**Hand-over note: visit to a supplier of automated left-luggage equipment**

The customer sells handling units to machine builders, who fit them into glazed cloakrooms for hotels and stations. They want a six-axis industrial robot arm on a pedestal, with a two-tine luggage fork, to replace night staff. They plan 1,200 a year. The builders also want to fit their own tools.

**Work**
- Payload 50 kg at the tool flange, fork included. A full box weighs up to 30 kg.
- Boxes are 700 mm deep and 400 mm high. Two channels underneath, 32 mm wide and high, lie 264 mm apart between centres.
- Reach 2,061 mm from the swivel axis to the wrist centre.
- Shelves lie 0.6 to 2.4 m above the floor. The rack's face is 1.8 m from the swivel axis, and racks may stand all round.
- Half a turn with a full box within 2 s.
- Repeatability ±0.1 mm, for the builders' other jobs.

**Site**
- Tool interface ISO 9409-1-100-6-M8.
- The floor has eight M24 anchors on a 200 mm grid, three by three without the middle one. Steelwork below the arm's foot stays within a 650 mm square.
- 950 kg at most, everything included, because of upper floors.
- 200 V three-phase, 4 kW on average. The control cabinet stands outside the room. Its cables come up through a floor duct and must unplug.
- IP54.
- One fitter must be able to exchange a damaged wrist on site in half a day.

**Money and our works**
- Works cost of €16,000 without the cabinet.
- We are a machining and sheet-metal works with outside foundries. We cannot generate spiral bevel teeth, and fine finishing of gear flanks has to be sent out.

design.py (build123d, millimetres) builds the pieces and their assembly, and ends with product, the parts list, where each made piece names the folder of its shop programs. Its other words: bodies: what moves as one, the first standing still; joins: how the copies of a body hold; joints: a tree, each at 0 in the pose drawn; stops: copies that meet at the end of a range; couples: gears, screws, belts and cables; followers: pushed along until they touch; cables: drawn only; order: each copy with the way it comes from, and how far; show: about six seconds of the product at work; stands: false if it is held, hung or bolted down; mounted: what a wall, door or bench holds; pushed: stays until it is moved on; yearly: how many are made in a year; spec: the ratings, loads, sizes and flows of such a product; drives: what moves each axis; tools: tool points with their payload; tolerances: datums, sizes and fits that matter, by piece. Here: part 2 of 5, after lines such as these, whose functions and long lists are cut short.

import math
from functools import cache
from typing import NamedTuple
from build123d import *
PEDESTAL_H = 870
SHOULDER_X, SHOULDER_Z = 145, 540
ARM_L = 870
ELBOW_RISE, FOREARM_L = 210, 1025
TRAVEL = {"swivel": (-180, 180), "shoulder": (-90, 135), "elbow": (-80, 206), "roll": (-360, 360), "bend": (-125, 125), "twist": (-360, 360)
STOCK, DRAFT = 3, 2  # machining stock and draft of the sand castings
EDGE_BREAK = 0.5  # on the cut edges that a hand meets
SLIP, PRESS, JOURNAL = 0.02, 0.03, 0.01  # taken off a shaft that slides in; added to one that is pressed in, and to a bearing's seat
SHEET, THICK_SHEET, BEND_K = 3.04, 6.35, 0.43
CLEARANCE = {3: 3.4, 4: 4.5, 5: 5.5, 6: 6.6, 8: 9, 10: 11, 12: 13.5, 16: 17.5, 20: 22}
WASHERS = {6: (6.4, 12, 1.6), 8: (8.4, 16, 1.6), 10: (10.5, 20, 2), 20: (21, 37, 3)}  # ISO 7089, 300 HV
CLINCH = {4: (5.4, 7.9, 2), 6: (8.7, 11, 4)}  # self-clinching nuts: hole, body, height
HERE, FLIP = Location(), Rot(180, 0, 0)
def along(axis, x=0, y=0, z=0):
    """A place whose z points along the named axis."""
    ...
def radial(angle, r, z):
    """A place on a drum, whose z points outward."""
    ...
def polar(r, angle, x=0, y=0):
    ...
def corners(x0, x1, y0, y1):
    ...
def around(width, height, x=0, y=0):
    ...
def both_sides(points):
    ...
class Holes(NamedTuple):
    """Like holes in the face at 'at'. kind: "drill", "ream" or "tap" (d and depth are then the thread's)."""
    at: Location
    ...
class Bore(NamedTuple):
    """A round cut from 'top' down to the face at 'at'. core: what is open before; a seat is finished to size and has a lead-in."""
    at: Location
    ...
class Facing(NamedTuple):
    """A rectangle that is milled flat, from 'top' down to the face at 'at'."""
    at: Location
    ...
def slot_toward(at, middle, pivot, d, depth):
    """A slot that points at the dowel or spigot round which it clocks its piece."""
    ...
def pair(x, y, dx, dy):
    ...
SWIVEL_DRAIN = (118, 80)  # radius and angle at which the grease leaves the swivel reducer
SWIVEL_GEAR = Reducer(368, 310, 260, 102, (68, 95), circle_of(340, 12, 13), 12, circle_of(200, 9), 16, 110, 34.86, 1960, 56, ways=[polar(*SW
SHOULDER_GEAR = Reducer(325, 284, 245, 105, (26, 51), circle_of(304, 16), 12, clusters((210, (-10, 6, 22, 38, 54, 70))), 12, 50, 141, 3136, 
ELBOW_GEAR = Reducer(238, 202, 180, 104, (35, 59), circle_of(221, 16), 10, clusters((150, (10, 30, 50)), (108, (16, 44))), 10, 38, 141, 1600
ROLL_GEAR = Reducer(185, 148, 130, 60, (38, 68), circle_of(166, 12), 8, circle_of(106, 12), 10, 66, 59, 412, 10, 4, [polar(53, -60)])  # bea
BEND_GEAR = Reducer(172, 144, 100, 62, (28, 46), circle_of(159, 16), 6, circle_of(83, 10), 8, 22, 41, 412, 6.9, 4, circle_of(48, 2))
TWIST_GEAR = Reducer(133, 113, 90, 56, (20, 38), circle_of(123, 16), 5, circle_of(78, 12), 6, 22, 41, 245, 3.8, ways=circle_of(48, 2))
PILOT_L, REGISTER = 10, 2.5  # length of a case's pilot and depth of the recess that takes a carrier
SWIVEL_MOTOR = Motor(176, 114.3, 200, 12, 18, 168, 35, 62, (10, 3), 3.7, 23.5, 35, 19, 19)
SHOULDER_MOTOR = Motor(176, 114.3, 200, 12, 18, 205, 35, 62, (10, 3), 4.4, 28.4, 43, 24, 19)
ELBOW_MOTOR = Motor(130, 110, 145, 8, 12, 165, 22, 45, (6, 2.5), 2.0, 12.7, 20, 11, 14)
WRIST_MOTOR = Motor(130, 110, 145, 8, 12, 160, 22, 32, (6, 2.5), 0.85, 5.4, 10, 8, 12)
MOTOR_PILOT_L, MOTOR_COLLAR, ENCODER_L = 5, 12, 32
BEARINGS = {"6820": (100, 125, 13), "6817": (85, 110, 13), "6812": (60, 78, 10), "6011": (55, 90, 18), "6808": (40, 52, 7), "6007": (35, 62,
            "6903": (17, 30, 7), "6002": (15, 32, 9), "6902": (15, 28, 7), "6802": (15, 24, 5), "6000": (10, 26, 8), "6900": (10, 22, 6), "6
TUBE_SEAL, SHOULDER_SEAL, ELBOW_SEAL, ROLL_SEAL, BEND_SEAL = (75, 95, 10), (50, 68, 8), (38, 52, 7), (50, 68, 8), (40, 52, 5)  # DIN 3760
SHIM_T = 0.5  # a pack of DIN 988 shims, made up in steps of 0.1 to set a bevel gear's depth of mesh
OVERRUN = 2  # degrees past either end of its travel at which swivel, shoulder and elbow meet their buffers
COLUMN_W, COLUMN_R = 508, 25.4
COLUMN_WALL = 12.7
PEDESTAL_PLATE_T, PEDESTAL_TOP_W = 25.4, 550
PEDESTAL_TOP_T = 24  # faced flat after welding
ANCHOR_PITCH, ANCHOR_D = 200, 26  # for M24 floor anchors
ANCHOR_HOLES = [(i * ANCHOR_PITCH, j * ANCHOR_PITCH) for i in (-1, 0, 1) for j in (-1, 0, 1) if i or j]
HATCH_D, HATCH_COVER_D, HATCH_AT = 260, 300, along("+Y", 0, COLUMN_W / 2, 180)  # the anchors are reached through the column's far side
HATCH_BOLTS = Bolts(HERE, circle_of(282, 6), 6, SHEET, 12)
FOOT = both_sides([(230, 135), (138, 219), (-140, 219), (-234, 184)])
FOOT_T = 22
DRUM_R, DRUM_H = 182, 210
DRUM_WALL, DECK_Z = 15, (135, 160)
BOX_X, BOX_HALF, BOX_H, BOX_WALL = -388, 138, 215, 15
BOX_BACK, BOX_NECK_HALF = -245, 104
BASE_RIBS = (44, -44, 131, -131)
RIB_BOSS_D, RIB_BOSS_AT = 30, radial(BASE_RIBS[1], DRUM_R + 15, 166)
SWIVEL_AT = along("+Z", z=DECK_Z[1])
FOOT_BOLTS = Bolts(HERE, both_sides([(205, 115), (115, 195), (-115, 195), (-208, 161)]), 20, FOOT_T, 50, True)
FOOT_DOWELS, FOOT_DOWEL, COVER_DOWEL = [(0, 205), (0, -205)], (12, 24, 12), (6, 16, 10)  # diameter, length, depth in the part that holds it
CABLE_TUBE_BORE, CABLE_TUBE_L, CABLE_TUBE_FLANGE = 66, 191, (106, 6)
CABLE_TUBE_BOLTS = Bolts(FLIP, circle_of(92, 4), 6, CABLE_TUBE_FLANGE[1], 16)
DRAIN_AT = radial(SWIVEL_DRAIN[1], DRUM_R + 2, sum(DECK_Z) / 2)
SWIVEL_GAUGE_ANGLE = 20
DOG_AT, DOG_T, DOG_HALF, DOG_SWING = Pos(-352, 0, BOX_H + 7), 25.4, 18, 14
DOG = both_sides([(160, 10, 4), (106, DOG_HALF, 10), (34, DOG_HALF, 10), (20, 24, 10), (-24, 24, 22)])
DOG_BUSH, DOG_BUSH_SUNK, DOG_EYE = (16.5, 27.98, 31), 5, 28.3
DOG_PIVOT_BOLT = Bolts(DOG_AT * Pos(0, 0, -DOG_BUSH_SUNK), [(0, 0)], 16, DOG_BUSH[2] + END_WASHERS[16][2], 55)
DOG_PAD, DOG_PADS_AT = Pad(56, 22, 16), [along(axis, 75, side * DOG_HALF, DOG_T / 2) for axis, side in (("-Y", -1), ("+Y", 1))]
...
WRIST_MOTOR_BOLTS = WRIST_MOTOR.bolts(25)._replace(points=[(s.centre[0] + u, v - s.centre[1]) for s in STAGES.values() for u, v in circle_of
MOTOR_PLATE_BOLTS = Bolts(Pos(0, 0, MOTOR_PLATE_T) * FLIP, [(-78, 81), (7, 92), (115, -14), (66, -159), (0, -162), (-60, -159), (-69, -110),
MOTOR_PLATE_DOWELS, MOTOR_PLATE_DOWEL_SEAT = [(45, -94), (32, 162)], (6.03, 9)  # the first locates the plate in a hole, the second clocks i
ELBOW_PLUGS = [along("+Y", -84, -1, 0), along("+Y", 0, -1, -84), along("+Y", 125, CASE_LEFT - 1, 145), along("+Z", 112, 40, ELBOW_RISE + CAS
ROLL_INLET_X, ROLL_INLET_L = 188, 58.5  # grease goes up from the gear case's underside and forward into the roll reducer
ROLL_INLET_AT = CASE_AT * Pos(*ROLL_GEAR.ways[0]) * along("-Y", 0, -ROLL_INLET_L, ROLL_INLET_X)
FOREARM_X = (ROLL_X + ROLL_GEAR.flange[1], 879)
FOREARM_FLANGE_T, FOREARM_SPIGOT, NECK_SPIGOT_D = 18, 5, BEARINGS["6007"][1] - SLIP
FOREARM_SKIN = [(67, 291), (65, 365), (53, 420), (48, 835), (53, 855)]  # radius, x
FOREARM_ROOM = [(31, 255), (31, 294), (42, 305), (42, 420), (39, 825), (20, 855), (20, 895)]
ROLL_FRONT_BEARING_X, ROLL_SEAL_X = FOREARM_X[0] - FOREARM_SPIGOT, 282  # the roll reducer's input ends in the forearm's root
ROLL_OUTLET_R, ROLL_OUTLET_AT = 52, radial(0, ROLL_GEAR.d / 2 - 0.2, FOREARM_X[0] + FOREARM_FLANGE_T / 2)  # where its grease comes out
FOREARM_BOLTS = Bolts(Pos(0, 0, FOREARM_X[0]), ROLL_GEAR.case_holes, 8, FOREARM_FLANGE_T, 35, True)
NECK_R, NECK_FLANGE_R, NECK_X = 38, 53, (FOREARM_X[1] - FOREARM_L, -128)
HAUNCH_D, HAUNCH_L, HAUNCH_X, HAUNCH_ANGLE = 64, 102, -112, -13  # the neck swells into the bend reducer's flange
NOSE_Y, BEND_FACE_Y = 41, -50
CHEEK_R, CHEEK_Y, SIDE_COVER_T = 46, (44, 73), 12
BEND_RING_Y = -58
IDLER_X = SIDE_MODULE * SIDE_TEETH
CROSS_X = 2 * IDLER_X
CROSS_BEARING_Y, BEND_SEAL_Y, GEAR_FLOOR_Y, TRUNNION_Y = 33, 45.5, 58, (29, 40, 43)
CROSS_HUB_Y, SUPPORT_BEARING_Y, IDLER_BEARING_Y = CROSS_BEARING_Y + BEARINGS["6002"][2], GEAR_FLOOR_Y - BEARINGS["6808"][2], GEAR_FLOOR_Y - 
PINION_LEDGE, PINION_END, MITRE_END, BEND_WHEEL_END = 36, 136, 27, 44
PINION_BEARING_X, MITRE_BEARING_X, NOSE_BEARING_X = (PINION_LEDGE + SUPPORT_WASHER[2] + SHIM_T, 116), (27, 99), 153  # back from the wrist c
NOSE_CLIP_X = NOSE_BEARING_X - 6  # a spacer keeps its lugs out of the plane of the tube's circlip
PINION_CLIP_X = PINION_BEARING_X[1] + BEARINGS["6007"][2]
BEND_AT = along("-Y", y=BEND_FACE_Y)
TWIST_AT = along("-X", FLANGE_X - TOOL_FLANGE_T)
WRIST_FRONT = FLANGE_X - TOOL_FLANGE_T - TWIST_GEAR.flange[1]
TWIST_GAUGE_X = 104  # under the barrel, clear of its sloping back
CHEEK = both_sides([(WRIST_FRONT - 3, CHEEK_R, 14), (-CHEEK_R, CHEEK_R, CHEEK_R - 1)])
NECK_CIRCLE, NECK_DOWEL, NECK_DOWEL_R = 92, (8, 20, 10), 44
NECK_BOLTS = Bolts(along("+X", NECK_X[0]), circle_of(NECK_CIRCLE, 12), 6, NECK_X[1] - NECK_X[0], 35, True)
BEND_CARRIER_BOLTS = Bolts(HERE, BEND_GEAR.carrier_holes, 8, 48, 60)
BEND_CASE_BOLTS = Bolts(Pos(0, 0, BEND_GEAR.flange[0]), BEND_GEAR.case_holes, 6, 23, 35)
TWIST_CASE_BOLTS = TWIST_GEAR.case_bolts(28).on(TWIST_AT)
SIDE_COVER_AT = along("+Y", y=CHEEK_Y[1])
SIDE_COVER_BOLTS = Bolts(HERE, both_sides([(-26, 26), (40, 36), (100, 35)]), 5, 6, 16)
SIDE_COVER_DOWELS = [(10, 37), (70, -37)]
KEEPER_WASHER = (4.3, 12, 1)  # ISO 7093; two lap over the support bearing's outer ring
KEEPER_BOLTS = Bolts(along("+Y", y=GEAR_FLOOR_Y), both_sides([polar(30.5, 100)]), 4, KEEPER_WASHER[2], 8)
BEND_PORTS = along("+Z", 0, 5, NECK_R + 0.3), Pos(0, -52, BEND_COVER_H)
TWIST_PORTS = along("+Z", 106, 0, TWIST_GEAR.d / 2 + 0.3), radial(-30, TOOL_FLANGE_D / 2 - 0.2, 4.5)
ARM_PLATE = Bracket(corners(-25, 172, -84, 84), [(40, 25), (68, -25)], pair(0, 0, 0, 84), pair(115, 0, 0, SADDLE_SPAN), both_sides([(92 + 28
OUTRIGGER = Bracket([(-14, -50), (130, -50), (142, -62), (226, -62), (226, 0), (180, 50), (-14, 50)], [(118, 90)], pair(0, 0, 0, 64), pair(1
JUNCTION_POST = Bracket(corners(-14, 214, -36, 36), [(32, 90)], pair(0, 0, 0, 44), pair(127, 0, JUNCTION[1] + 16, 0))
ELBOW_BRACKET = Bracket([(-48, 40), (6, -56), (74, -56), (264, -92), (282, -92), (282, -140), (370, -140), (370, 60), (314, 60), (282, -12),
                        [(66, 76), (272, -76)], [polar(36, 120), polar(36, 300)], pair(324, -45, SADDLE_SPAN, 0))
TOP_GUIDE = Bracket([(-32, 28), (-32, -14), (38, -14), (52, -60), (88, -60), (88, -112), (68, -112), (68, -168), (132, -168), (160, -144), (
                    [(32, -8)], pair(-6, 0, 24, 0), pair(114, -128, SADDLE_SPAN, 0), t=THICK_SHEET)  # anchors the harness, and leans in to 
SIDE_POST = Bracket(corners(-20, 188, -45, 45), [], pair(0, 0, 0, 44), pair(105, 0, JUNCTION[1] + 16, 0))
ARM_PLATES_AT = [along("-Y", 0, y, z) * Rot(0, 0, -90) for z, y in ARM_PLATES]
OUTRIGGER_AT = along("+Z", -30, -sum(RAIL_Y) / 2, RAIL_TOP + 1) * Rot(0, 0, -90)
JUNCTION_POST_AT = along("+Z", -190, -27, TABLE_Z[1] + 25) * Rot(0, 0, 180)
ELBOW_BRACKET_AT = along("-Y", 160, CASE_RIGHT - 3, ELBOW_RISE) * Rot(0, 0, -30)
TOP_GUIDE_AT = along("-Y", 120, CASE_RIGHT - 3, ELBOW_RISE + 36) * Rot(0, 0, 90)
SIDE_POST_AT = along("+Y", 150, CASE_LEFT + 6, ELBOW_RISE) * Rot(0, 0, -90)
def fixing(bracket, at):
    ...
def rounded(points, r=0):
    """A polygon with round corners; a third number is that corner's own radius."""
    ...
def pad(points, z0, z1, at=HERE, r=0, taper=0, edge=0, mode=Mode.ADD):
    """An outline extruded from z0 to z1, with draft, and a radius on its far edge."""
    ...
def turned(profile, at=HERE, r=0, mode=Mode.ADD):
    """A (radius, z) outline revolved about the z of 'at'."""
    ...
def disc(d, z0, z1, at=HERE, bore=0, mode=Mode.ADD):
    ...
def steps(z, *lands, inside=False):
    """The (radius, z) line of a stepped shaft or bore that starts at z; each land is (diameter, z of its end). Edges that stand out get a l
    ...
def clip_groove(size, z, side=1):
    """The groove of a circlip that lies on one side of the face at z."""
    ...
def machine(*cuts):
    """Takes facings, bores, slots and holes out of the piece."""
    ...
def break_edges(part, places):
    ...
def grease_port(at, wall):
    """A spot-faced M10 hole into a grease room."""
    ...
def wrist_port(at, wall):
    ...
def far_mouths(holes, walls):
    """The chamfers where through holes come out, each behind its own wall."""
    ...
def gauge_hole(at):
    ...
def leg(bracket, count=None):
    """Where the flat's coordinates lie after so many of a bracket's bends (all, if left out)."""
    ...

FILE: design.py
def nut_holes(bracket):
    d, kind = (6, "tap") if bracket.t > SHEET else (CLINCH[6][0], "drill")
    return Holes(leg(bracket) * Pos(0, 0, bracket.t), bracket.nuts, d, bracket.t, kind, True)


def spare_holes(bracket):
    return Holes(leg(bracket) * Pos(0, 0, bracket.t), bracket.spare, CLEARANCE[6], bracket.t, through=True)


def on_bracket(bracket, at, under=False):
    """The place between a bracket's two nuts, with x from one to the other."""
    (x0, y0), (x1, y1) = bracket.nuts
    middle = at * leg(bracket) * Pos((x0 + x1) / 2, (y0 + y1) / 2) * Rot(0, 0, math.degrees(math.atan2(y1 - y0, x1 - x0)))
    return middle * (FLIP if under else Pos(0, 0, bracket.t))


# ================================================================ pedestal
COLUMN_L = PEDESTAL_H - PEDESTAL_PLATE_T - PEDESTAL_TOP_T
PEDESTAL_TOP = corners(-PEDESTAL_TOP_W / 2, PEDESTAL_TOP_W / 2, -PEDESTAL_TOP_W / 2, PEDESTAL_TOP_W / 2)
ANCHOR_PLATE = corners(-COLUMN_W / 2, COLUMN_W / 2, -COLUMN_W / 2, COLUMN_W / 2)
PEDESTAL_TOP_CUTS = [FOOT_BOLTS.tapped(PEDESTAL_TOP_T), Holes(HERE, FOOT_DOWELS, *FOOT_DOWEL[::2], "ream")]
PEDESTAL_TOP_RIMS = [HERE, along("-Z", z=-PEDESTAL_TOP_T)]
COLUMN_CUTS = [Bore(HATCH_AT * Pos(0, 0, -COLUMN_WALL - 0.5), HATCH_D, COLUMN_WALL + 0.5), HATCH_BOLTS.on(HATCH_AT).tapped(COLUMN_WALL)]


def make_pedestal_column():
    with BuildPart() as part:
        with BuildSketch():
            RectangleRounded(COLUMN_W, COLUMN_W, COLUMN_R)
            RectangleRounded(COLUMN_W - 2 * COLUMN_WALL, COLUMN_W - 2 * COLUMN_WALL, COLUMN_R - COLUMN_WALL, mode=Mode.SUBTRACT)
        extrude(amount=COLUMN_L)
        machine(*COLUMN_CUTS)
    return part.part


def make_pedestal_top():
    with BuildPart() as part:
        pad(PEDESTAL_TOP, -PEDESTAL_TOP_T, 0, r=6)
        break_edges(part, PEDESTAL_TOP_RIMS)
        machine(*PEDESTAL_TOP_CUTS)
    return part.part


def make_anchor_plate():
    with BuildPart() as part:
        pad(ANCHOR_PLATE, 0, PEDESTAL_PLATE_T, r=COLUMN_R)
        machine(Holes(Pos(0, 0, PEDESTAL_PLATE_T), ANCHOR_HOLES, ANCHOR_D, PEDESTAL_PLATE_T, through=True))
    return part.part


def make_hatch_cover():
    with BuildPart() as part:
        disc(HATCH_COVER_D, 0, SHEET)
        machine(HATCH_BOLTS.clear())
    return part.part


# ================================================================ base
def lean(height):
    return round(height * math.tan(math.radians(DRAFT)), 1)


@cache
def base_casting():
    deck_top = DECK_Z[1] + REGISTER + STOCK
    with BuildPart() as part:
        pad(FOOT, -STOCK, FOOT_T + 2, r=24, taper=DRAFT, edge=3)
        turned([(0, 0), (DRUM_R + 14, 0), (DRUM_R + 14, FOOT_T), (DRUM_R + lean(DRUM_H - 30), 30), (DRUM_R, DRUM_H, 4), (0, DRUM_H)])
        pad(corners(BOX_X - 20, BOX_BACK, -BOX_HALF, BOX_HALF), -STOCK, BOX_H, r=8, taper=1.2, edge=4)
        pad(corners(BOX_BACK - 20, -130, -BOX_NECK_HALF, BOX_NECK_HALF), -STOCK, DRUM_H - 8, r=8, taper=1.2, edge=4)
        pad(corners(BOX_X - 30, BOX_X - STOCK, -200, 200), -10, 300, mode=Mode.SUBTRACT)
        for angle in BASE_RIBS:  # ribs between the pairs of foot screws
            loft([(Rot(0, 0, angle) * Pos(0, 0, z) * rounded(corners(170, reach, -half, half), 5)).face() for z, reach, half in ((20, 234, 11), (180, DRUM_R + 4, 7))], ruled=True)
        turned([(0, -20), (RIB_BOSS_D / 2 + 1, -20), (RIB_BOSS_D / 2, 0, 3), (0, 0)], RIB_BOSS_AT)
        swing = math.radians(DOG_SWING)
        flank = [(x, (x - DOG_AT.position.X) * math.tan(swing) + (DOG_HALF + DOG_PAD.height - lean(DOG_PADS_AT[0].position.Z)) / math.cos(swing)) for x in STOP_BLOCK_X]
        for side in (-1, 1):  # the blocks that the stop dog meets
            pad([(x, side * y) for x, y in flank] + [(x, side * STOP_BLOCK_Y) for x in STOP_BLOCK_X[::-1]], *STOP_BLOCK_Z, r=6, taper=DRAFT, edge=3)
        # the well for the reducer, the room under the deck, and the connector box
        well = DRUM_R - DRUM_WALL
        turned([(0, deck_top), (140, deck_top), (143, DECK_Z[1] - 3), (well - 2, DECK_Z[1] - 3, 4), (well, DRUM_H), (DRUM_R + 8, DRUM_H), (DRUM_R + 9, 230), (0, 230)], mode=Mode.SUBTRACT)
        turned([(0, -10), (well + 6, -10), (well + 1, DECK_Z[0] + 3, 10), (122, DECK_Z[0] + 3), (118, DECK_Z[0] - STOCK), (34, DECK_Z[0] - STOCK), (34, 200), (0, 200)], mode=Mode.SUBTRACT)
        half = BOX_HALF - BOX_WALL - 3
        pad(corners(-half, half, BOX_WALL + 3, BOX_H - BOX_WALL - 3), BOX_X - 10, BOX_BACK - BOX_WALL - 3, along("+X"), r=12, mode=Mode.SUBTRACT)
        for top, end in ((DRUM_H - 26, -DRUM_R - 6), (DECK_Z[0] - 10, -110)):
            pad(corners(-85, 85, BOX_WALL + 3, top), BOX_BACK - 30, end, along("+X"), r=12, mode=Mode.SUBTRACT)
        turned([(0, -40), (20, -40, 4), (26, -10), (25, STOCK), (0, STOCK)], DOG_AT)  # boss of its pivot
    return part.part


FOOT_SPOTS = [Bore(Pos(*p, FOOT_T), WASHERS[FOOT_BOLTS.m][1] + 2, 2) for p in FOOT_BOLTS.points]
DRAIN_CUTS = [Holes(DRAIN_AT, [(0, 0)], 8.5, DRUM_R - SWIVEL_DRAIN[0] - 1, tip=118), Holes(DRAIN_AT, [(0, 0)], 10, 13, "tap"), Holes(SWIVEL_AT, SWIVEL_GEAR.ways, 12, 15, tip=118)]
BASE_CUTS = [
    Facing(FLIP, BOX_X - 6, 234, -222, 222),
    Bore(along("-Z", z=DECK_Z[0]), 244, STOCK, 68),
    Bore(along("-Z", z=DECK_Z[1] + 6), TUBE_SEAL[0], DECK_Z[1] + 6 - DECK_Z[0], 68, True),
    CABLE_TUBE_BOLTS.on(Pos(0, 0, DECK_Z[0])).tapped(),
    Holes(FLIP, FOOT_DOWELS, 12.03, FOOT_T + 4, "ream", True),
    Bore(SWIVEL_AT * Pos(0, 0, REGISTER), 290, STOCK, 68),
    Bore(SWIVEL_AT, SWIVEL_GEAR.carrier, REGISTER, 68, True),
    Bore(SWIVEL_AT * Pos(0, 0, -2), BEARINGS["6817"][1] - 7, 2, 68),  # only the outer ring of the centre gear's lower bearing stands on the deck
    Holes(SWIVEL_AT, [(x, -y) for x, y in SWIVEL_GEAR.carrier_holes], CLEARANCE[16], DECK_Z[1] - DECK_Z[0], through=True),
    *FOOT_SPOTS,
    Holes(Pos(0, 0, FOOT_T), FOOT_BOLTS.points, CLEARANCE[20], FOOT_T, through=True),
    Facing(PANEL_SEAT, -BOX_HALF - 2, BOX_HALF + 2, -2, BOX_H + 2),
    PANEL_BOLTS.tapped(),
    EARTH_BOLT.tapped(),
    Bore(DOG_AT, 56, STOCK),
    Bore(DOG_PIVOT_BOLT.at, DOG_BUSH[1] + SLIP, DOG_BUSH_SUNK, 0, True),
    DOG_PIVOT_BOLT.tapped(),
    gauge_hole(radial(SWIVEL_GAUGE_ANGLE, DRUM_R + 0.5, DRUM_H - 15)),
]
BASE_RIMS = [FLIP, PANEL_SEAT, DOG_AT]


def make_base():
    with BuildPart() as part:
        add(base_casting())
        machine(*BASE_CUTS, *DRAIN_CUTS)
        break_edges(part, BASE_RIMS)
    return part.part


DOG_CUTS = [DOG_PAD.bolts.on(at).tapped() for at in DOG_PADS_AT]


def make_stop_dog():
    with BuildPart() as part:
        pad(DOG, 0, DOG_T)
        disc(DOG_EYE, 0, DOG_T, mode=Mode.SUBTRACT)
        machine(*DOG_CUTS)
    return part.part


# ================================================================ turret
TURRET_FACE_Z = DECK_Z[1] + SWIVEL_GEAR.flange[1]
RING_AT = along("+Y", SHOULDER_X, 0, SHOULDER_Z)
SLEEVE_CORE_D = BEARINGS["6011"][1] - 4
SHOULDER_SEAT_Y = SHOULDER_FACE_Y + SHOULDER_GEAR.flange[1]


@cache
def turret_casting():
    low, top = TABLE_Z
    tower, half = Pos(*TOWER), SWIVEL_MOTOR.square / 2
    boss_top, stop_face, stop_tip = CABLE_SEAL_Z + CABLE_SEAL_L, STOP_LUG[0] / 2 + STOP_BUFFER[1], STOP_R + STOP_LUG[1] / 2
    with BuildPart() as part:
        turned([(0, TURRET_FACE_Z - STOCK), (186, TURRET_FACE_Z - STOCK), (188, low), (TABLE_R, low), (TABLE_R - 1.5, top, 5),
                (HUMP_R + 3, top, 8), (HUMP_R, HUMP_TOP, 10), (0, HUMP_TOP)])
        pad(corners(*RAIL_X, -RAIL_Y[1] - 8, RAIL_Y[1] + 8), low, top - 1, r=8, taper=DRAFT, edge=3)
        for side in (-1, 1):
            pad(corners(RAIL_X[0] + 2, RAIL_X[1] - 2, *sorted(side * y for y in RAIL_Y)), top - 8, RAIL_TOP, r=6, taper=DRAFT, edge=3)
            for x in FORK_PADS:
                pad(corners(x - 21, x + 21, *sorted((side * 195, side * (FORK_PAD_Y + STOCK + 1)))), low, RAIL_TOP + 1, r=4, taper=1.2, edge=2)
        pad(corners(-12, 12, -46, 46), -12, STOCK, OUTRIGGER_AT, r=5, taper=DRAFT)
        pad(corners(-15, 15, -36, 36), -30, STOCK, JUNCTION_POST_AT, r=6, taper=DRAFT)
        pad(SWIVEL_LUG, low, SWIVEL_LUG_Z, r=4, taper=1.2, edge=2)
        turned([(0, HUMP_TOP - 2), (CABLE_BOSS_R + 1, HUMP_TOP - 2), (CABLE_BOSS_R, boss_top, 4), (0, boss_top)])
        # the shoulder's ring on its neck, with the motor's pad, the stops and the lifting lugs
        turned([(0, RING_Y[0]), (RING_R, RING_Y[0], 3), (RING_R, RING_Y[1], 22), (0, RING_Y[1])], RING_AT)
        pad([(58, top - 6), (200, top - 6), (205, 345, 40), (262, 415), (50, 415), (60, 370, 30)], 6 - RING_Y[1], -RING_Y[0] - 6, along("-Y"))
        pad(corners(-half, half, -half, half), RING_Y[1] - 4, SHOULDER_MOTOR_Y + STOCK, RING_AT, r=12)
        for side, end in zip((-1, 1), TRAVEL["shoulder"]):
            stop = [(side * (stop_face + back), -r) for back, r in ((0, 120), (0, stop_tip), (30, stop_tip), (70, 120))]
            pad(stop, RING_Y[0] + 1, -42, RING_AT * Rot(0, 0, end + side * OVERRUN), r=4)
        for angle in LIFTING_LUGS:
            pad(corners(-28, 28, -LIFTING_LUG_R, -RING_R + 8), *LIFTING_LUG_Y, RING_AT * Rot(0, 0, angle), r=6)
        # the swivel motor's tower
        pad(corners(-TOWER_W / 2, TOWER_W / 2, -TOWER_W / 2, TOWER_W / 2), top - 6, TOWER_TOP - 20, tower, r=44)
        pad(corners(-half, half, -half, half), TOWER_TOP + STOCK, TOWER_TOP - 30, tower, r=14, edge=4)
        pad(corners(-half + 6, 0, -7, 7), top - 6, TOWER_TOP - 20, tower, r=4)
        pad(corners(-7, 7, 0, half - 6), top - 6, TOWER_TOP - 20, tower, r=4)
        pad(around(40, 68), -26, 0, TOWER_PAD_AT, r=8, edge=2)
        turned([(0, top - 1), (78, top - 1), (50, HUMP_TOP - 2), (0, HUMP_TOP - 2)], TOWER_SKIRT_AT)
        # grease rooms
        turned([(0, 240), (150, 240), (150, 265), (116, 265), (115, 292, 4), (59, 292), (59, 304), (36, 304), (36, CABLE_SEAL_Z - STOCK),
                (30, CABLE_SEAL_Z - STOCK), (30, boss_top), (0, boss_top)], mode=Mode.SUBTRACT)
        turned([(0, TOWER_FLOOR_Z), (39, TOWER_FLOOR_Z), (39, SLEEVE_BEARING_Z - 10), (SLEEVE_CORE_D / 2, SLEEVE_BEARING_Z - 6), (SLEEVE_CORE_D / 2, 328), (53, 348), (53, 490), (0, 490)], tower, mode=Mode.SUBTRACT)
        pad(corners(80, 180, -66, -3), 289, 362, r=14, edge=12, mode=Mode.SUBTRACT)  # hollow of the neck
        pocket = SHOULDER_GEAR.pilot / 2 - STOCK
        turned([(0, -110), (166, -110), (166, SHOULDER_SEAT_Y - STOCK), (pocket, SHOULDER_SEAT_Y - STOCK), (pocket, 5, 3), (28, 5), (28, 40), (0, 40)], RING_AT, mode=Mode.SUBTRACT)
    return part.part


def motor_seat(motor, at, core, seal=None):
    """The face and pilot for a motor, and the seat of the lip seal behind it."""
    face, half, deep = at * FLIP, motor.square / 2 + 2, MOTOR_PILOT_L + 1
    cuts = [Facing(face, -half, half, -half, half), Bore(face * Pos(0, 0, -deep), motor.pilot, deep, core, True)]
    return cuts + ([Bore(face * Pos(0, 0, -SEAL_DEPTH), seal[1], SEAL_DEPTH - deep, core, True)] if seal else [])


def case_seat(reducer, at, face_d, deep=PILOT_L + 1):
    """The face and pilot for a reducer's case."""
    face, core = at * Pos(0, 0, reducer.flange[1]) * FLIP, reducer.pilot - 12
    return [Bore(face, face_d, STOCK, core), Bore(face * Pos(0, 0, -deep), reducer.pilot, deep, core, True)]


SEAL_DEPTH = 22  # from a motor's flange to the far side of its lip seal
TUBE_SEAL_Z = SWIVEL_BEARING_Z + BEARINGS["6820"][2] + 2
SLEEVE_SEAT = Bore(Pos(*TOWER, SLEEVE_BEARING_Z - 2), BEARINGS["6011"][1], 23, SLEEVE_CORE_D, True, False)  # the cast cone above it is its lead-in
TURRET_FIXTURE_HOLES = Holes(Pos(0, 0, TABLE_Z[1]), [polar(205, angle) for angle in (30, 163, 215, 320)], 6.6, TABLE_Z[1] - TABLE_Z[0], through=True, mouth=EDGE_BREAK)  # for the fixture
FORK_PADS_AT = [along(axis, x, side * FORK_PAD_Y, FORK_PAD_Z) for axis, side in (("-Y", -1), ("+Y", 1)) for x in FORK_PADS]
TURRET_CUTS = [
    TURRET_FIXTURE_HOLES,
    *far_mouths(TURRET_FIXTURE_HOLES, [TURRET_FIXTURE_HOLES.depth] * 4),
    *case_seat(SWIVEL_GEAR, SWIVEL_AT, 380, PILOT_L),
    Bore(along("-Z", z=TUBE_SEAL_Z - 1), BEARINGS["6820"][1], 16, 72, True),  # the upper bearing floats, 1 under its floor
    Bore(along("-Z", z=TUBE_SEAL_Z), 116, 2, 72),
    Bore(along("-Z", z=TUBE_SEAL_Z + TUBE_SEAL[2]), TUBE_SEAL[1], TUBE_SEAL[2], 72, True),
    Bore(along("-Z", z=CABLE_SEAL_Z), TUBE_SEAL[0] + 5, CABLE_SEAL_Z - TUBE_SEAL_Z - TUBE_SEAL[2], 60),
    Bore(along("-Z", z=CABLE_SEAL_Z + CABLE_SEAL_L + 1), CABLE_TUBE_BORE, CABLE_SEAL_L + 1, 60),
    SWIVEL_CASE_BOLTS.tapped(),
    *motor_seat(SWIVEL_MOTOR, SWIVEL_MOTOR_AT, 106),
    SWIVEL_MOTOR_BOLTS.tapped(),
    Facing(OUTRIGGER_AT, -14, 14, -48, 48), fixing(OUTRIGGER, OUTRIGGER_AT).tapped(),
    Facing(JUNCTION_POST_AT, -17, 17, -38, 38), fixing(JUNCTION_POST, JUNCTION_POST_AT).tapped(),
    *case_seat(SHOULDER_GEAR, SHOULDER_AT, 329),
    SHOULDER_CASE_BOLTS.tapped(),
    *motor_seat(SHOULDER_MOTOR, SHOULDER_MOTOR_AT, 56, SHOULDER_SEAL),
    SHOULDER_MOTOR_BOLTS.tapped(25),
    *[Facing(at, -23, 23, -37, 37, STOCK + 1) for at in FORK_PADS_AT],
    *[Holes(at, pair(0, 0, 0, 40), 12, 18, "tap", mouth=EDGE_BREAK) for at in FORK_PADS_AT],
    *[grease_port(at, wall) for at, wall in zip(TURRET_PLUGS, (30, 30, 21, 21))],
    *[Holes(RING_AT * radial(angle - 90, LIFTING_LUG_R, sum(LIFTING_LUG_Y) / 2), [(0, 0)], 16, 28, "tap", mouth=EDGE_BREAK) for angle in LIFTING_LUGS],  # for eye bolts DIN 580
    *[Holes(at, points, 8, 12, "tap", mouth=EDGE_BREAK) for at, points in ((TOWER_PAD_AT, TOWER_PAD_HOLES), (RING_AT * Pos(0, 0, RING_Y[1]), RING_HOLES))],  # for the user's equipment
    gauge_hole(radial(SWIVEL_GAUGE_ANGLE, TABLE_R - 0.7, sum(TABLE_Z) / 2)),
    gauge_hole(RING_AT * radial(0, RING_R, RING_Y[0] + 15)),
]
TURRET_RIMS = [along("-Z", z=TURRET_FACE_Z), *FORK_PADS_AT]


def make_turret():
    with BuildPart() as part:
        add(turret_casting())
        machine(*TURRET_CUTS, SLEEVE_SEAT)
        break_edges(part, TURRET_RIMS)
    return part.part


# ================================================================ lower arm
def arm_body(rows, wall=0):
    """The arm's beam, lofted through crowned sections; with a wall, the room inside it."""
    sections = []
    for z, half, outer, inner in rows:
        w, y0, y1 = half - wall, outer + wall, inner - wall
        outline = [(0, y0, 400), (w, y0 + ARM_CROWN), (w, y1 - ARM_CROWN), (0, y1, 400), (-w, y1 - ARM_CROWN), (-w, y0 + ARM_CROWN)]
        sections.append((Pos(0, 0, z) * rounded(outline, ARM_CORNER - wall)).face())
    with BuildPart(mode=Mode.PRIVATE) as part:
        loft(sections)
    return part.part


ARM_HUBS = along("+Y"), along("+Y", z=ARM_L)


def arm_room():
    """The core's room, with a rib across it under the shoulder's stop lug."""
    with BuildPart(mode=Mode.PRIVATE) as room:
        add(arm_body(ARM_ROWS[2:-1], ARM_WALL))
        pad(corners(-145, -100, STOP_R - 7, STOP_R + 7), -150, 150, along("+X"), r=4, mode=Mode.SUBTRACT)
    return room.part


def arm_band():
    with BuildPart(mode=Mode.PRIVATE) as band:
        add(arm_body(ARM_BAND, -1.5))
        pad(corners(-100, 100, -156, -100), 0, ARM_L, mode=Mode.INTERSECT)
    return band.part


@cache
def lower_arm_casting():
    shoulder, elbow = ARM_HUBS
    shoulder_raw, elbow_raw = SHOULDER_FACE_Y + REGISTER + STOCK, ELBOW_FACE_Y + REGISTER + STOCK
    with BuildPart() as part:
        add([arm_body(ARM_ROWS), arm_band()])
        turned([(0, shoulder_raw), (SHOULDER_HUB_R, shoulder_raw), (SHOULDER_HUB_R, -203, 14), (0, -203)], shoulder)
        for z, back, y0, y1 in ARM_LUGS:
            pad(corners(y0, y1, z - 19, z + 19), back + 34, back, along("+X"), r=8, taper=4, edge=4)
        for z, y in ARM_PLATES:
            for side in (-56, 56):
                pad(corners(y - STOCK, y + 13, z - 16, z + 16), 0, side, along("+X"), r=2, taper=1.2)
        for side in (-1, 1):  # the shoulder's stop lug
            pad(corners(-112, STOP_LUG_END + STOCK, STOP_R - STOP_LUG[1] / 2, STOP_R + STOP_LUG[1] / 2), 0, side * STOP_LUG[0] / 2, along("+X"), r=4, taper=1.2)
        # both ends slope off toward their hubs
        pad([(-275, 668), (ELBOW_HUB_Y + 2, 868), (ELBOW_HUB_Y + 2, 900), (-275, 900)], -200, 200, along("+X"), mode=Mode.SUBTRACT)
        pad([(-228, 75), (-143, -170), (-260, -170), (-260, 75)], -200, 200, along("+X"), mode=Mode.SUBTRACT)
        add(arm_room(), mode=Mode.SUBTRACT)
        turned([(0, ELBOW_HUB_Y + 3), (88, ELBOW_HUB_Y + 3), (90, -270), (0, -270)], elbow, mode=Mode.SUBTRACT)
        turned([(0, elbow_raw), (ELBOW_HUB_R, elbow_raw), (ELBOW_HUB_R, ELBOW_HUB_Y, 8), (0, ELBOW_HUB_Y)], elbow)
        pad(both_sides([(148, 36, 12), (90, 60)]), ELBOW_FACE_Y + 1, -147, RIDGE_AT)  # the elbow's stop ridge on its plinth
        pad([polar(r, side * k * RIDGE_ANGLE) for r, side in zip(RIDGE_R, (-1, 1)) for k in (-1, 0, 1)], ELBOW_FACE_Y, RIDGE_Y, RIDGE_AT)
        turned([(0, DISH_Y), (DISH_R, DISH_Y, 8), (DISH_R + 8, -240), (0, -240)], shoulder, mode=Mode.SUBTRACT)
        for at in HUB_BOSSES_AT:
            foot = at.position.Y - DISH_Y - 2
            turned([(0, foot), (HUB_BOSS_D / 2 - lean(foot), foot), (HUB_BOSS_D / 2, 0, 2), (0, 0)], at)
        for z in CORE_HOLES:
            disc(CORE_HOLE_D, -170, -90, along("+Y", z=z), mode=Mode.SUBTRACT)
        for hub, face in zip(ARM_HUBS, (SHOULDER_FACE_Y, ELBOW_FACE_Y)):
            turned([(0, face - 6), (GREASE_WELL_D / 2, face - 6, 4), (GREASE_WELL_D / 2, face + 8), (0, face + 8)], hub, mode=Mode.SUBTRACT)
    return part.part


ARM_PORTS = [Holes(at, [(0, 0)], 10, 22, "tap", True) for at in ARM_PLUGS]
STOP_LUG_FACE = Facing(along("+Y", 0, STOP_LUG_END, STOP_R), -27, 27, -29, 29, STOCK + 1)
LOWER_ARM_CUTS = [
    STOP_LUG_FACE,
    Bore(along("+Y", y=SHOULDER_FACE_Y + REGISTER), 2 * SHOULDER_HUB_R + 4, STOCK, GREASE_WELL_D),
    Bore(along("+Y", y=SHOULDER_FACE_Y), SHOULDER_GEAR.carrier, REGISTER, GREASE_WELL_D, True),
    Bore(along("+Y", 0, ELBOW_FACE_Y + REGISTER, ARM_L), 2 * ELBOW_HUB_R + 4, STOCK, GREASE_WELL_D),
    Bore(along("+Y", 0, ELBOW_FACE_Y, ARM_L), ELBOW_GEAR.carrier, REGISTER, GREASE_WELL_D, True),
    Holes(STOP_BUFFERS_AT[1], [(0, 0)], BUFFER_STUD[0], STOP_LUG[0], "tap", True),
    *[ELBOW_PAD.bolts.on(at).tapped() for at in ELBOW_PADS_AT],
    gauge_hole(ARM_HUBS[0] * radial(0, SHOULDER_HUB_R, SHOULDER_FACE_Y - 10)),
    gauge_hole(ARM_HUBS[1] * radial(180, ELBOW_HUB_R, ELBOW_FACE_Y - 7)),
    SHOULDER_CARRIER_BOLTS.clear(SHOULDER_FACE_Y - DISH_Y - SHOULDER_CARRIER_BOLTS.grip),
    ELBOW_CARRIER_BOLTS.clear(ELBOW_FACE_Y - ELBOW_HUB_Y - ELBOW_CARRIER_BOLTS.grip),
    *[Facing(at, -18, 18, -58, 58) for at in ARM_PLATES_AT],
    *[fixing(ARM_PLATE, at).tapped(21) for at in ARM_PLATES_AT],
    *[Holes(at, [(0, 0)], 8, 14, "tap", mouth=EDGE_BREAK) for at in HUB_BOSSES_AT + [along("-Y", back + 14, y + 1, z) for z, back, y, _ in ARM_LUGS]],  # for the user's equipment
    *ARM_PORTS,
]
LOWER_ARM_RIMS = [*[hub * Pos(0, 0, face + REGISTER) for hub, face in zip(ARM_HUBS, (SHOULDER_FACE_Y, ELBOW_FACE_Y))], STOP_LUG_FACE.at]


def make_lower_arm():
    with BuildPart() as part:
        add(lower_arm_casting())
        machine(*LOWER_ARM_CUTS)
        break_edges(part, LOWER_ARM_RIMS)
    return part.part


# ================================================================ elbow housing
ELBOW_SEAT_Y = ELBOW_FACE_Y + ELBOW_GEAR.flange[1]
GEAR_ROOM_RIGHT = CASE_RIGHT + 20  # this wall keeps the cable brackets' blind threads out of the grease
GEAR_ROOM = [(GEAR_ROOM_RIGHT, -54), (-60, -83), (107, -86), (107, 115), (66, 150), (-55, 152), (-63, 74), (GEAR_ROOM_RIGHT, 53)]
PINION_HOLE_D = SPUR_MODULE * (STAGES["roll"].pinion + 4)

def elbow_web():
    """The web from the elbow's disc up to the gear case."""
    with BuildPart(mode=Mode.PRIVATE) as web:
        pad(WEB_OUTLINE + WEB_THROAT, 0, -CASE_RIGHT, along("-Y"), taper=DRAFT)
        pad(corners(WEB_BACK_X, WEB_BACK_X + WEB_RIB_T, *WEB_Z), 0, -CASE_LEFT, along("-Y"), taper=DRAFT)
        pad(WEB_SECTION, 0, CASE_FRONT, along("+X"), mode=Mode.INTERSECT)
    return web.part


@cache
def elbow_housing_casting():
    side, half = along("-Y"), ELBOW_MOTOR.square / 2
    with BuildPart() as part:
        turned([(0, 0), (DISC_R, 0), (DISC_R - 3.5, STOCK - ELBOW_SEAT_Y), (0, STOCK - ELBOW_SEAT_Y)], side)
        add(elbow_web())
        pad([(-122, 30), (-60, 30), (-20, 128), (-122, 122)], 0, ELBOW_HEEL_T, side, r=8, taper=DRAFT, edge=3)  # heel behind the disc
        flank = [polar(ELBOW_PAD.height - 1.7, ELBOW_STOP_HALF - 90, *polar(r, ELBOW_STOP_HALF)) for r in (RIDGE_R[1] + 5, RIDGE_R[0])]  # 1.7 is lost to draft
        pad([*both_sides([(164, 14), *flank][::-1]), (135, 0)], 0, 122, side * Rot(0, 0, ELBOW_STOP_ANGLE), r=5, taper=1.1, edge=2)  # stop
        pad(corners(124, 156, -17, 17), 0, -RIDGE_Y - 4, side * Rot(0, 0, ELBOW_LUG_ANGLE), r=7, taper=1.1, edge=3)  # lug, stepped to pass the ridge
        pad(corners(*ELBOW_LUG_R, -18, 18), 0, ELBOW_LUG_H, side * Rot(0, 0, ELBOW_LUG_ANGLE), r=7, taper=1.1, edge=3)
        pad(corners(110, 146, -27, 27), 0, -DISC_Y - 2, side * Rot(0, 0, ELBOW_LUG_ANGLE), r=9, taper=DRAFT, edge=3)
        pad(corners(-half, half, -half, half), 0, -ELBOW_MOTOR_Y - STOCK, side, r=10, taper=DRAFT)
        pad(CASE, MOTOR_PLATE_X[1] - STOCK, CASE_FRONT, CASE_AT, r=14, edge=10)
        turned([(0, CASE_FRONT - 12), (BARREL_R + 1, CASE_FRONT - 12), (BARREL_R, BARREL_X - 1, 4), (78, BARREL_X), (77, ROLL_X + REGISTER + STOCK), (0, ROLL_X + REGISTER + STOCK)], CASE_AT)
        pad(corners(-54, 15, -50, 56), -8, STOCK, ELBOW_BRACKET_AT * Rot(0, 0, 30), r=8, taper=DRAFT)
        pad(corners(-15, 15, -36, 36), -11, STOCK, SIDE_POST_AT, r=8, taper=DRAFT)
        turned([(0, -46), (SIDE_BOSS_D / 2 + 2, -46), (SIDE_BOSS_D / 2, 0, 2), (0, 0)], SIDE_BOSS_AT)
        # grease rooms
        pad(GEAR_ROOM, 80, CASE_FLOOR_X, CASE_AT, r=16, edge=5, mode=Mode.SUBTRACT)
        turned([(0, 80), (PINION_HOLE_D / 2 + 2, 80), (PINION_HOLE_D / 2 + 2, CASE_FLOOR_X - 8, 4), (0, CASE_FLOOR_X - 8)], CASE_AT * Pos(*STAGES["roll"].centre), mode=Mode.SUBTRACT)
        disc(ROLL_CORE_D, CASE_FLOOR_X - 5, BARREL_X, CASE_AT, mode=Mode.SUBTRACT)
        turned(WEB_WELL, WEB_WELL_AT, mode=Mode.SUBTRACT)
        pocket = ELBOW_GEAR.pilot / 2 - 2
        turned([(0, 80), (pocket, 80), (pocket - 1.5, 24, 3), (21, 24), (21, -10), (0, -10)], side, mode=Mode.SUBTRACT)
    return part.part


def nose_seat(stage):
    """A spot face in the gear case's floor, and a seat in which a pinion's bearing floats."""
    face, (_, outside, width) = CASE_AT * Pos(*stage.centre, PINION_NOSE_X) * FLIP, BEARINGS["6903"]
    return [Bore(face, outside + 8, STOCK), Bore(face * Pos(0, 0, -width - 1.5), outside, width + 1.5, 0, True)]


ELBOW_FIXTURE_HOLES = Holes(along("+Y"), [(135, -20), (-98, -102), (0, 113)], 8, -ELBOW_SEAT_Y, through=True, mouth=EDGE_BREAK)  # for the fixture
ELBOW_HOUSING_CUTS = [
    Facing(along("-X", MOTOR_PLATE_X[1], 0, ELBOW_RISE), CASE_RIGHT - 2, CASE_LEFT + 2, -CASE_TOP - 2, 108),
    MOTOR_PLATE_BOLTS.on(MOTOR_PLATE_AT).tapped(),
    Holes(MOTOR_PLATE_AT * MOTOR_PLATE_BOLTS.at, [(x, -y) for x, y in MOTOR_PLATE_DOWELS], *COVER_DOWEL[::2], "ream"),
    Bore(ROLL_CARRIER_BOLTS.at * Pos(0, 0, ROLL_CARRIER_BOLTS.grip), 127, STOCK, ROLL_CORE_D),
    Bore(ROLL_AT * Pos(0, 0, REGISTER), ROLL_GEAR.pilot + 4, STOCK, ROLL_CORE_D),
    Bore(ROLL_AT, ROLL_GEAR.carrier, REGISTER, ROLL_CORE_D, True),
    Bore(CASE_AT * Pos(0, 0, ROLL_BEARING_X), BEARINGS["6812"][1], ROLL_X - ROLL_BEARING_X, ROLL_CORE_D, True),
    Holes(ROLL_AT, ROLL_GEAR.carrier_holes, CLEARANCE[ROLL_GEAR.carrier_m], ROLL_CARRIER_BOLTS.grip, through=True),
    Holes(ROLL_INLET_AT, [(0, 0)], 8.5, ROLL_INLET_L + 2, tip=118), Holes(ROLL_INLET_AT, [(0, 0)], 10, 13, "tap"), Holes(ROLL_AT, ROLL_GEAR.ways, 6.8, ROLL_X - ROLL_INLET_X, tip=118),
    *[cut for axis in NOSED for cut in nose_seat(STAGES[axis])],
    *case_seat(ELBOW_GEAR, ELBOW_AT, 245),
    ELBOW_CASE_BOLTS.tapped(),
    Facing(ELBOW_BRACKET_AT * Rot(0, 0, 30), -56, 17, -52, 58),
    fixing(ELBOW_BRACKET, ELBOW_BRACKET_AT).tapped(), fixing(TOP_GUIDE, TOP_GUIDE_AT).tapped(),
    *motor_seat(ELBOW_MOTOR, ELBOW_MOTOR_AT, 42, ELBOW_SEAL),
    ELBOW_MOTOR_BOLTS.tapped(),
    Facing(SIDE_POST_AT, -17, 17, -38, 38), fixing(SIDE_POST, SIDE_POST_AT).tapped(),
    *[grease_port(at, wall) for at, wall in zip(ELBOW_PLUGS, (24, 24, 17, 21))],
    Holes(SIDE_BOSS_AT, [(0, 0)], 10, 14, "tap", mouth=EDGE_BREAK),
    Holes(along("-Y", y=-ELBOW_LUG_H), [polar(sum(ELBOW_LUG_R) / 2, ELBOW_LUG_ANGLE)], 8, 14, "tap", mouth=EDGE_BREAK),
    gauge_hole(along("-X", 2.5 - DISC_R, DISC_Y + 12)),
    gauge_hole(along("+Z", BARREL_X - 15, 0, ELBOW_RISE + BARREL_R + 0.3)),
    *far_mouths(ELBOW_FIXTURE_HOLES, (ELBOW_WEB_T, ELBOW_HEEL_T)),
    ELBOW_FIXTURE_HOLES,
]


def make_elbow_housing():
    with BuildPart() as part:
        add(elbow_housing_casting())
        machine(*ELBOW_HOUSING_CUTS)
    return part.part


def blind_seat(size, at):
    """A bearing's seat in the face at 'at', with a floor that clears the inner ring."""
    _, outside, width = BEARINGS[size]
    return [Bore(at * Pos(0, 0, -width), outside, width, 0, True), Bore(at * Pos(0, 0, -width - 1), outside - 4, 1)]


MOTOR_PLATE_CUTS = [
    *[Bore(Pos(*s.centre, MOTOR_PILOT_L + 1) * FLIP, WRIST_MOTOR.pilot, MOTOR_PILOT_L + 1, 0, True) for s in STAGES.values()],
    *[Bore(Pos(*s.centre, MOTOR_PLATE_T + 0.5) * FLIP, PINION_HOLE_D, MOTOR_PLATE_T - MOTOR_PILOT_L - 0.5) for s in STAGES.values()],
    WRIST_MOTOR_BOLTS.tapped(MOTOR_PLATE_T),
    MOTOR_PLATE_BOLTS.clear(MOTOR_PLATE_T - MOTOR_PLATE_BOLTS.grip),
    Holes(Pos(0, 0, MOTOR_PLATE_T), MOTOR_PLATE_DOWELS[:1], *MOTOR_PLATE_DOWEL_SEAT, "ream"),
    slot_toward(Pos(0, 0, MOTOR_PLATE_T), *MOTOR_PLATE_DOWELS[::-1], *MOTOR_PLATE_DOWEL_SEAT),
    *blind_seat("6900", Pos(0, 0, MOTOR_PLATE_T)),
]
MOTOR_PLATE_RIMS = [FLIP, Pos(0, 0, MOTOR_PLATE_T)]


def make_motor_plate():
    with BuildPart() as part:
        pad(MOTOR_PLATE, 0, MOTOR_PLATE_T, r=7)
        break_edges(part, MOTOR_PLATE_RIMS)
        machine(*MOTOR_PLATE_CUTS)
    return part.part


# ================================================================ forearm
FOREARM_REAR = steps(FOREARM_X[0] - FOREARM_SPIGOT, (ROLL_GEAR.carrier, FOREARM_X[0]), (ROLL_GEAR.d, FOREARM_SKIN[0][1]))
FOREARM_FRONT = steps(FOREARM_SKIN[-1][1], (2 * NECK_FLANGE_R, FOREARM_X[1]), (NECK_SPIGOT_D, FOREARM_X[1] + FOREARM_SPIGOT))[2:]
NOSE_SEAT_X = FOREARM_L - NOSE_BEARING_X - BEARINGS["6906"][2]
NOSE_SEAT = Bore(Pos(0, 0, NOSE_SEAT_X), BEARINGS["6906"][1], FOREARM_FRONT[-1][1] - NOSE_SEAT_X, 2 * FOREARM_ROOM[-1][0], True)
NOSE_GROOVE = clip_groove(47, FOREARM_L - NOSE_CLIP_X)
ROOT_SEATS = [(BEARINGS["6812"][1], ROLL_SEAL_X - 1), (ROLL_SEAL[1], ROLL_SEAL_X + ROLL_SEAL[2])]  # diameter and floor; the bearing floats
FOREARM_ROOT = steps(ROLL_FRONT_BEARING_X, *ROOT_SEATS, inside=True)[:-2] + [(r, ROOT_SEATS[1][1]) for r in (ROLL_SEAL[1] / 2, FOREARM_ROOM[0][0] - 0.5)]
ROOT_FITS = [(ROLL_GEAR.carrier, FOREARM_X[0] - FOREARM_SPIGOT / 2, "h7"), *[(d, floor - 4, "H7") for d, floor in ROOT_SEATS]]
NECK_FIT = (NECK_SPIGOT_D, FOREARM_X[1] + FOREARM_SPIGOT / 2, "h7")
FOREARM_CUTS = [FOREARM_BOLTS.clear(), NECK_BOLTS._replace(at=Pos(0, 0, FOREARM_X[1])).tapped(),
                Holes(Pos(0, 0, FOREARM_X[1]), [(0, NECK_DOWEL_R)], *NECK_DOWEL[::2], "ream"),
                Holes(ROLL_OUTLET_AT, [(0, 0)], 6.8, ROLL_GEAR.d / 2 - ROLL_OUTLET_R + 2, tip=118), Holes(ROLL_OUTLET_AT, [(0, 0)], 8, 11, "tap"),
                Holes(along("-Z", z=ROLL_FRONT_BEARING_X), [(ROLL_OUTLET_R, 0)], 6.8, FOREARM_SPIGOT + FOREARM_FLANGE_T / 2 - 1, tip=118),
                gauge_hole(radial(90, ROLL_GEAR.d / 2, FOREARM_X[0] + FOREARM_FLANGE_T / 2))]


def make_forearm():
    with BuildPart() as part:
        turned([*FOREARM_REAR, FOREARM_SKIN[0], *[(*p, 40) for p in FOREARM_SKIN[1:-1]], FOREARM_SKIN[-1], *FOREARM_FRONT, (0, FOREARM_FRONT[-1][1]), (0, FOREARM_REAR[0][1])])
        turned([(0, FOREARM_ROOM[0][1]), *FOREARM_ROOM, (0, FOREARM_ROOM[-1][1])], mode=Mode.SUBTRACT)
        turned([(0, FOREARM_ROOT[0][1]), *FOREARM_ROOT, (0, FOREARM_ROOT[-1][1])], mode=Mode.SUBTRACT)
        machine(*FOREARM_CUTS, NOSE_SEAT)
        disc(*NOSE_GROOVE, mode=Mode.SUBTRACT)
    return part.part


# ================================================================ wrist
@cache
def wrist_base_casting():
    back = NECK_X[0] - STOCK
    with BuildPart() as part:
        turned([(0, back), (NECK_FLANGE_R, back), (NECK_FLANGE_R, NECK_X[1], 1), (NECK_R, NECK_X[1], 2), (NECK_R - 0.5, -4), (0, -4)], along("+X"))
        disc(HAUNCH_D, 0, HAUNCH_L, Pos(HAUNCH_X, 0) * Rot(0, 0, HAUNCH_ANGLE) * along("+X"))
        raw = BEND_FACE_Y - REGISTER - STOCK
        turned([(0, raw), (54, raw), (54, -37, 2), (NECK_R - 1.5, -37, 1), (NECK_R - 1.5, -29), (NECK_R + 0.5, -22), (NECK_R + 0.5, NOSE_Y, 6), (0, NOSE_Y)], along("+Y"))
        turned([(0, back - 5), (28, back - 5), (28, -33), (30.5, -33), (30.5, -12), (0, -12)], along("+X"), mode=Mode.SUBTRACT)
        turned([(0, -60), (32, -60), (32, 28, 3), (17, 28), (17, 50), (0, 50)], along("+Y"), mode=Mode.SUBTRACT)
    return part.part


TRUNNION_MOUTH = Bore(along("+Y", y=TRUNNION_Y[1] - 4), BEARINGS["6808"][0], 4, 34, True)
NECK_GROOVE = clip_groove(62, PINION_CLIP_X + SHIM_T)
WRIST_BASE_CUTS = [
    Bore(BEND_AT * Pos(0, 0, REGISTER), 112, STOCK, 64),
    Bore(BEND_AT, BEND_GEAR.carrier, REGISTER, 64, True),
    Bore(along("-Y", y=NOSE_Y + 1), BEARINGS["6808"][0], NOSE_Y + 2 - TRUNNION_Y[0], 34, True, False),
    Bore(along("+Y", y=TRUNNION_Y[1]), 47, NOSE_Y - TRUNNION_Y[1], 34),
    BEND_CARRIER_BOLTS.on(BEND_AT).tapped(13),
    Bore(along("-X", NECK_X[0]), 2 * NECK_FLANGE_R + 4, STOCK, 56),
    Bore(along("-X", -PINION_LEDGE), BEARINGS["6007"][1], -NECK_X[0] - PINION_LEDGE, 56, True),
    Bore(along("-X", 4 - PINION_LEDGE), 59, 4, 56),
    Holes(along("-X", NECK_X[0]), NECK_BOLTS.points, CLEARANCE[6], NECK_BOLTS.grip, through=True),
    slot_toward(along("-X", NECK_X[0]), (0, -NECK_DOWEL_R), (0, 0), NECK_DOWEL[0] + 0.03, NECK_DOWEL[1] - NECK_DOWEL[2] + 1),
]
WRIST_BASE_HOLES = [wrist_port(BEND_PORTS[0], 6.5), gauge_hole(along("+Z", 0, NOSE_Y - 8.5, NECK_R + 0.5))]


def make_wrist_base():
    with BuildPart() as part:
        add(wrist_base_casting())
        machine(*WRIST_BASE_CUTS, *WRIST_BASE_HOLES, TRUNNION_MOUTH)
        disc(*NECK_GROOVE, along("-X"), mode=Mode.SUBTRACT)
    return part.part


BEND_SEAT_Y = BEND_FACE_Y - BEND_GEAR.flange[0]


@cache
def wrist_housing_casting():
    front, barrel, left = WRIST_FRONT + STOCK, TWIST_GEAR.d / 2 + 0.5, along("+Y")
    with BuildPart() as part:
        # the barrel's back is a wedge that clears the neck at both ends of the bend
        disc(2 * barrel, 45, front, along("+X"))
        pad([(49, 0, 26), polar(140, 55, 49), polar(140, -55, 49)], -80, 80, left, mode=Mode.INTERSECT)
        pad(CHEEK, CHEEK_Y[1] + STOCK, CHEEK_Y[0], left, edge=2)
        turned([(0, BEND_SEAT_Y - STOCK), (BEND_GEAR.d / 2 + 1, BEND_SEAT_Y - STOCK), (BEND_GEAR.d / 2 + 1, BEND_RING_Y, 3), (0, BEND_RING_Y)], left)
        pad(both_sides([(WRIST_FRONT - 4, 34), (72, 48)]), -38, BEND_SEAT_Y + 3, left, r=8, edge=5)  # web from ring to barrel
        turned([(0, -90), (69, -90), (69, BEND_RING_Y), (75, BEND_RING_Y), (75, -50), (56, -50), (56, -34.5), (0, -34.5)], left, mode=Mode.SUBTRACT)
        # the room of the twist reducer and of its mitre gears
        disc(TWIST_GEAR.pilot - 2 * STOCK, 102, front + 1, along("+X"), mode=Mode.SUBTRACT)
        pad(both_sides([(105, 20.5), (CROSS_X - 20.5, 20.5, 20)]), -40, 30, left, mode=Mode.SUBTRACT)
    return part.part


CROSS_GROOVE = clip_groove(32, CROSS_HUB_Y)
WRIST_HOUSING_CUTS = [
    Bore(along("-Y", y=BEND_SEAT_Y), BEND_GEAR.d + 6, STOCK, 138),
    Bore(along("-Y", y=BEND_RING_Y + 1), BEND_GEAR.pilot, BEND_RING_Y + 1 - BEND_SEAT_Y, 138, True),
    BEND_CASE_BOLTS.on(BEND_AT).tapped(),
    Facing(SIDE_COVER_AT, -CHEEK_R - 2, WRIST_FRONT, -CHEEK_R - 2, CHEEK_R + 2),
    *[Bore(along("+Y", x, GEAR_FLOOR_Y), d, CHEEK_Y[1] - GEAR_FLOOR_Y) for x, d in ((0, 58), (IDLER_X, 48), (CROSS_X, 48))],
    Bore(along("+Y", 0, BEND_SEAL_Y), BEARINGS["6808"][1], GEAR_FLOOR_Y - BEND_SEAL_Y, 0, True),
    *[Bore(KEEPER_BOLTS.at * Pos(*p), KEEPER_WASHER[1] + 2, CHEEK_Y[1] - GEAR_FLOOR_Y) for p in KEEPER_BOLTS.points],
    KEEPER_BOLTS.tapped(),
    Bore(along("+Y", 0, CHEEK_Y[0] - 1), 48, BEND_SEAL_Y + 1 - CHEEK_Y[0]),
    *blind_seat("608", along("+Y", IDLER_X, GEAR_FLOOR_Y)),
    Bore(along("+Y", CROSS_X, CROSS_BEARING_Y), BEARINGS["6002"][1], GEAR_FLOOR_Y - CROSS_BEARING_Y, 0, True),
    Bore(along("+Y", CROSS_X, CROSS_BEARING_Y - 4), 27, 4),
    SIDE_COVER_BOLTS.on(SIDE_COVER_AT).tapped(),
    Holes(SIDE_COVER_AT, SIDE_COVER_DOWELS, *COVER_DOWEL[::2], "ream"),
    *case_seat(TWIST_GEAR, TWIST_AT, TWIST_GEAR.d + 5),
    TWIST_CASE_BOLTS.tapped(),
]
WRIST_HOUSING_HOLES = [wrist_port(TWIST_PORTS[0], 13.5), gauge_hole(along("+Z", 0, CHEEK_Y[0] + 7, CHEEK_R)), gauge_hole(along("-Z", TWIST_GAUGE_X, 0, -TWIST_GEAR.d / 2 - 0.5))]


def make_wrist_housing():
    with BuildPart() as part:
        add(wrist_housing_casting())
        machine(*WRIST_HOUSING_CUTS, *WRIST_HOUSING_HOLES)
        disc(*CROSS_GROOVE, along("+Y", CROSS_X), mode=Mode.SUBTRACT)
    return part.part
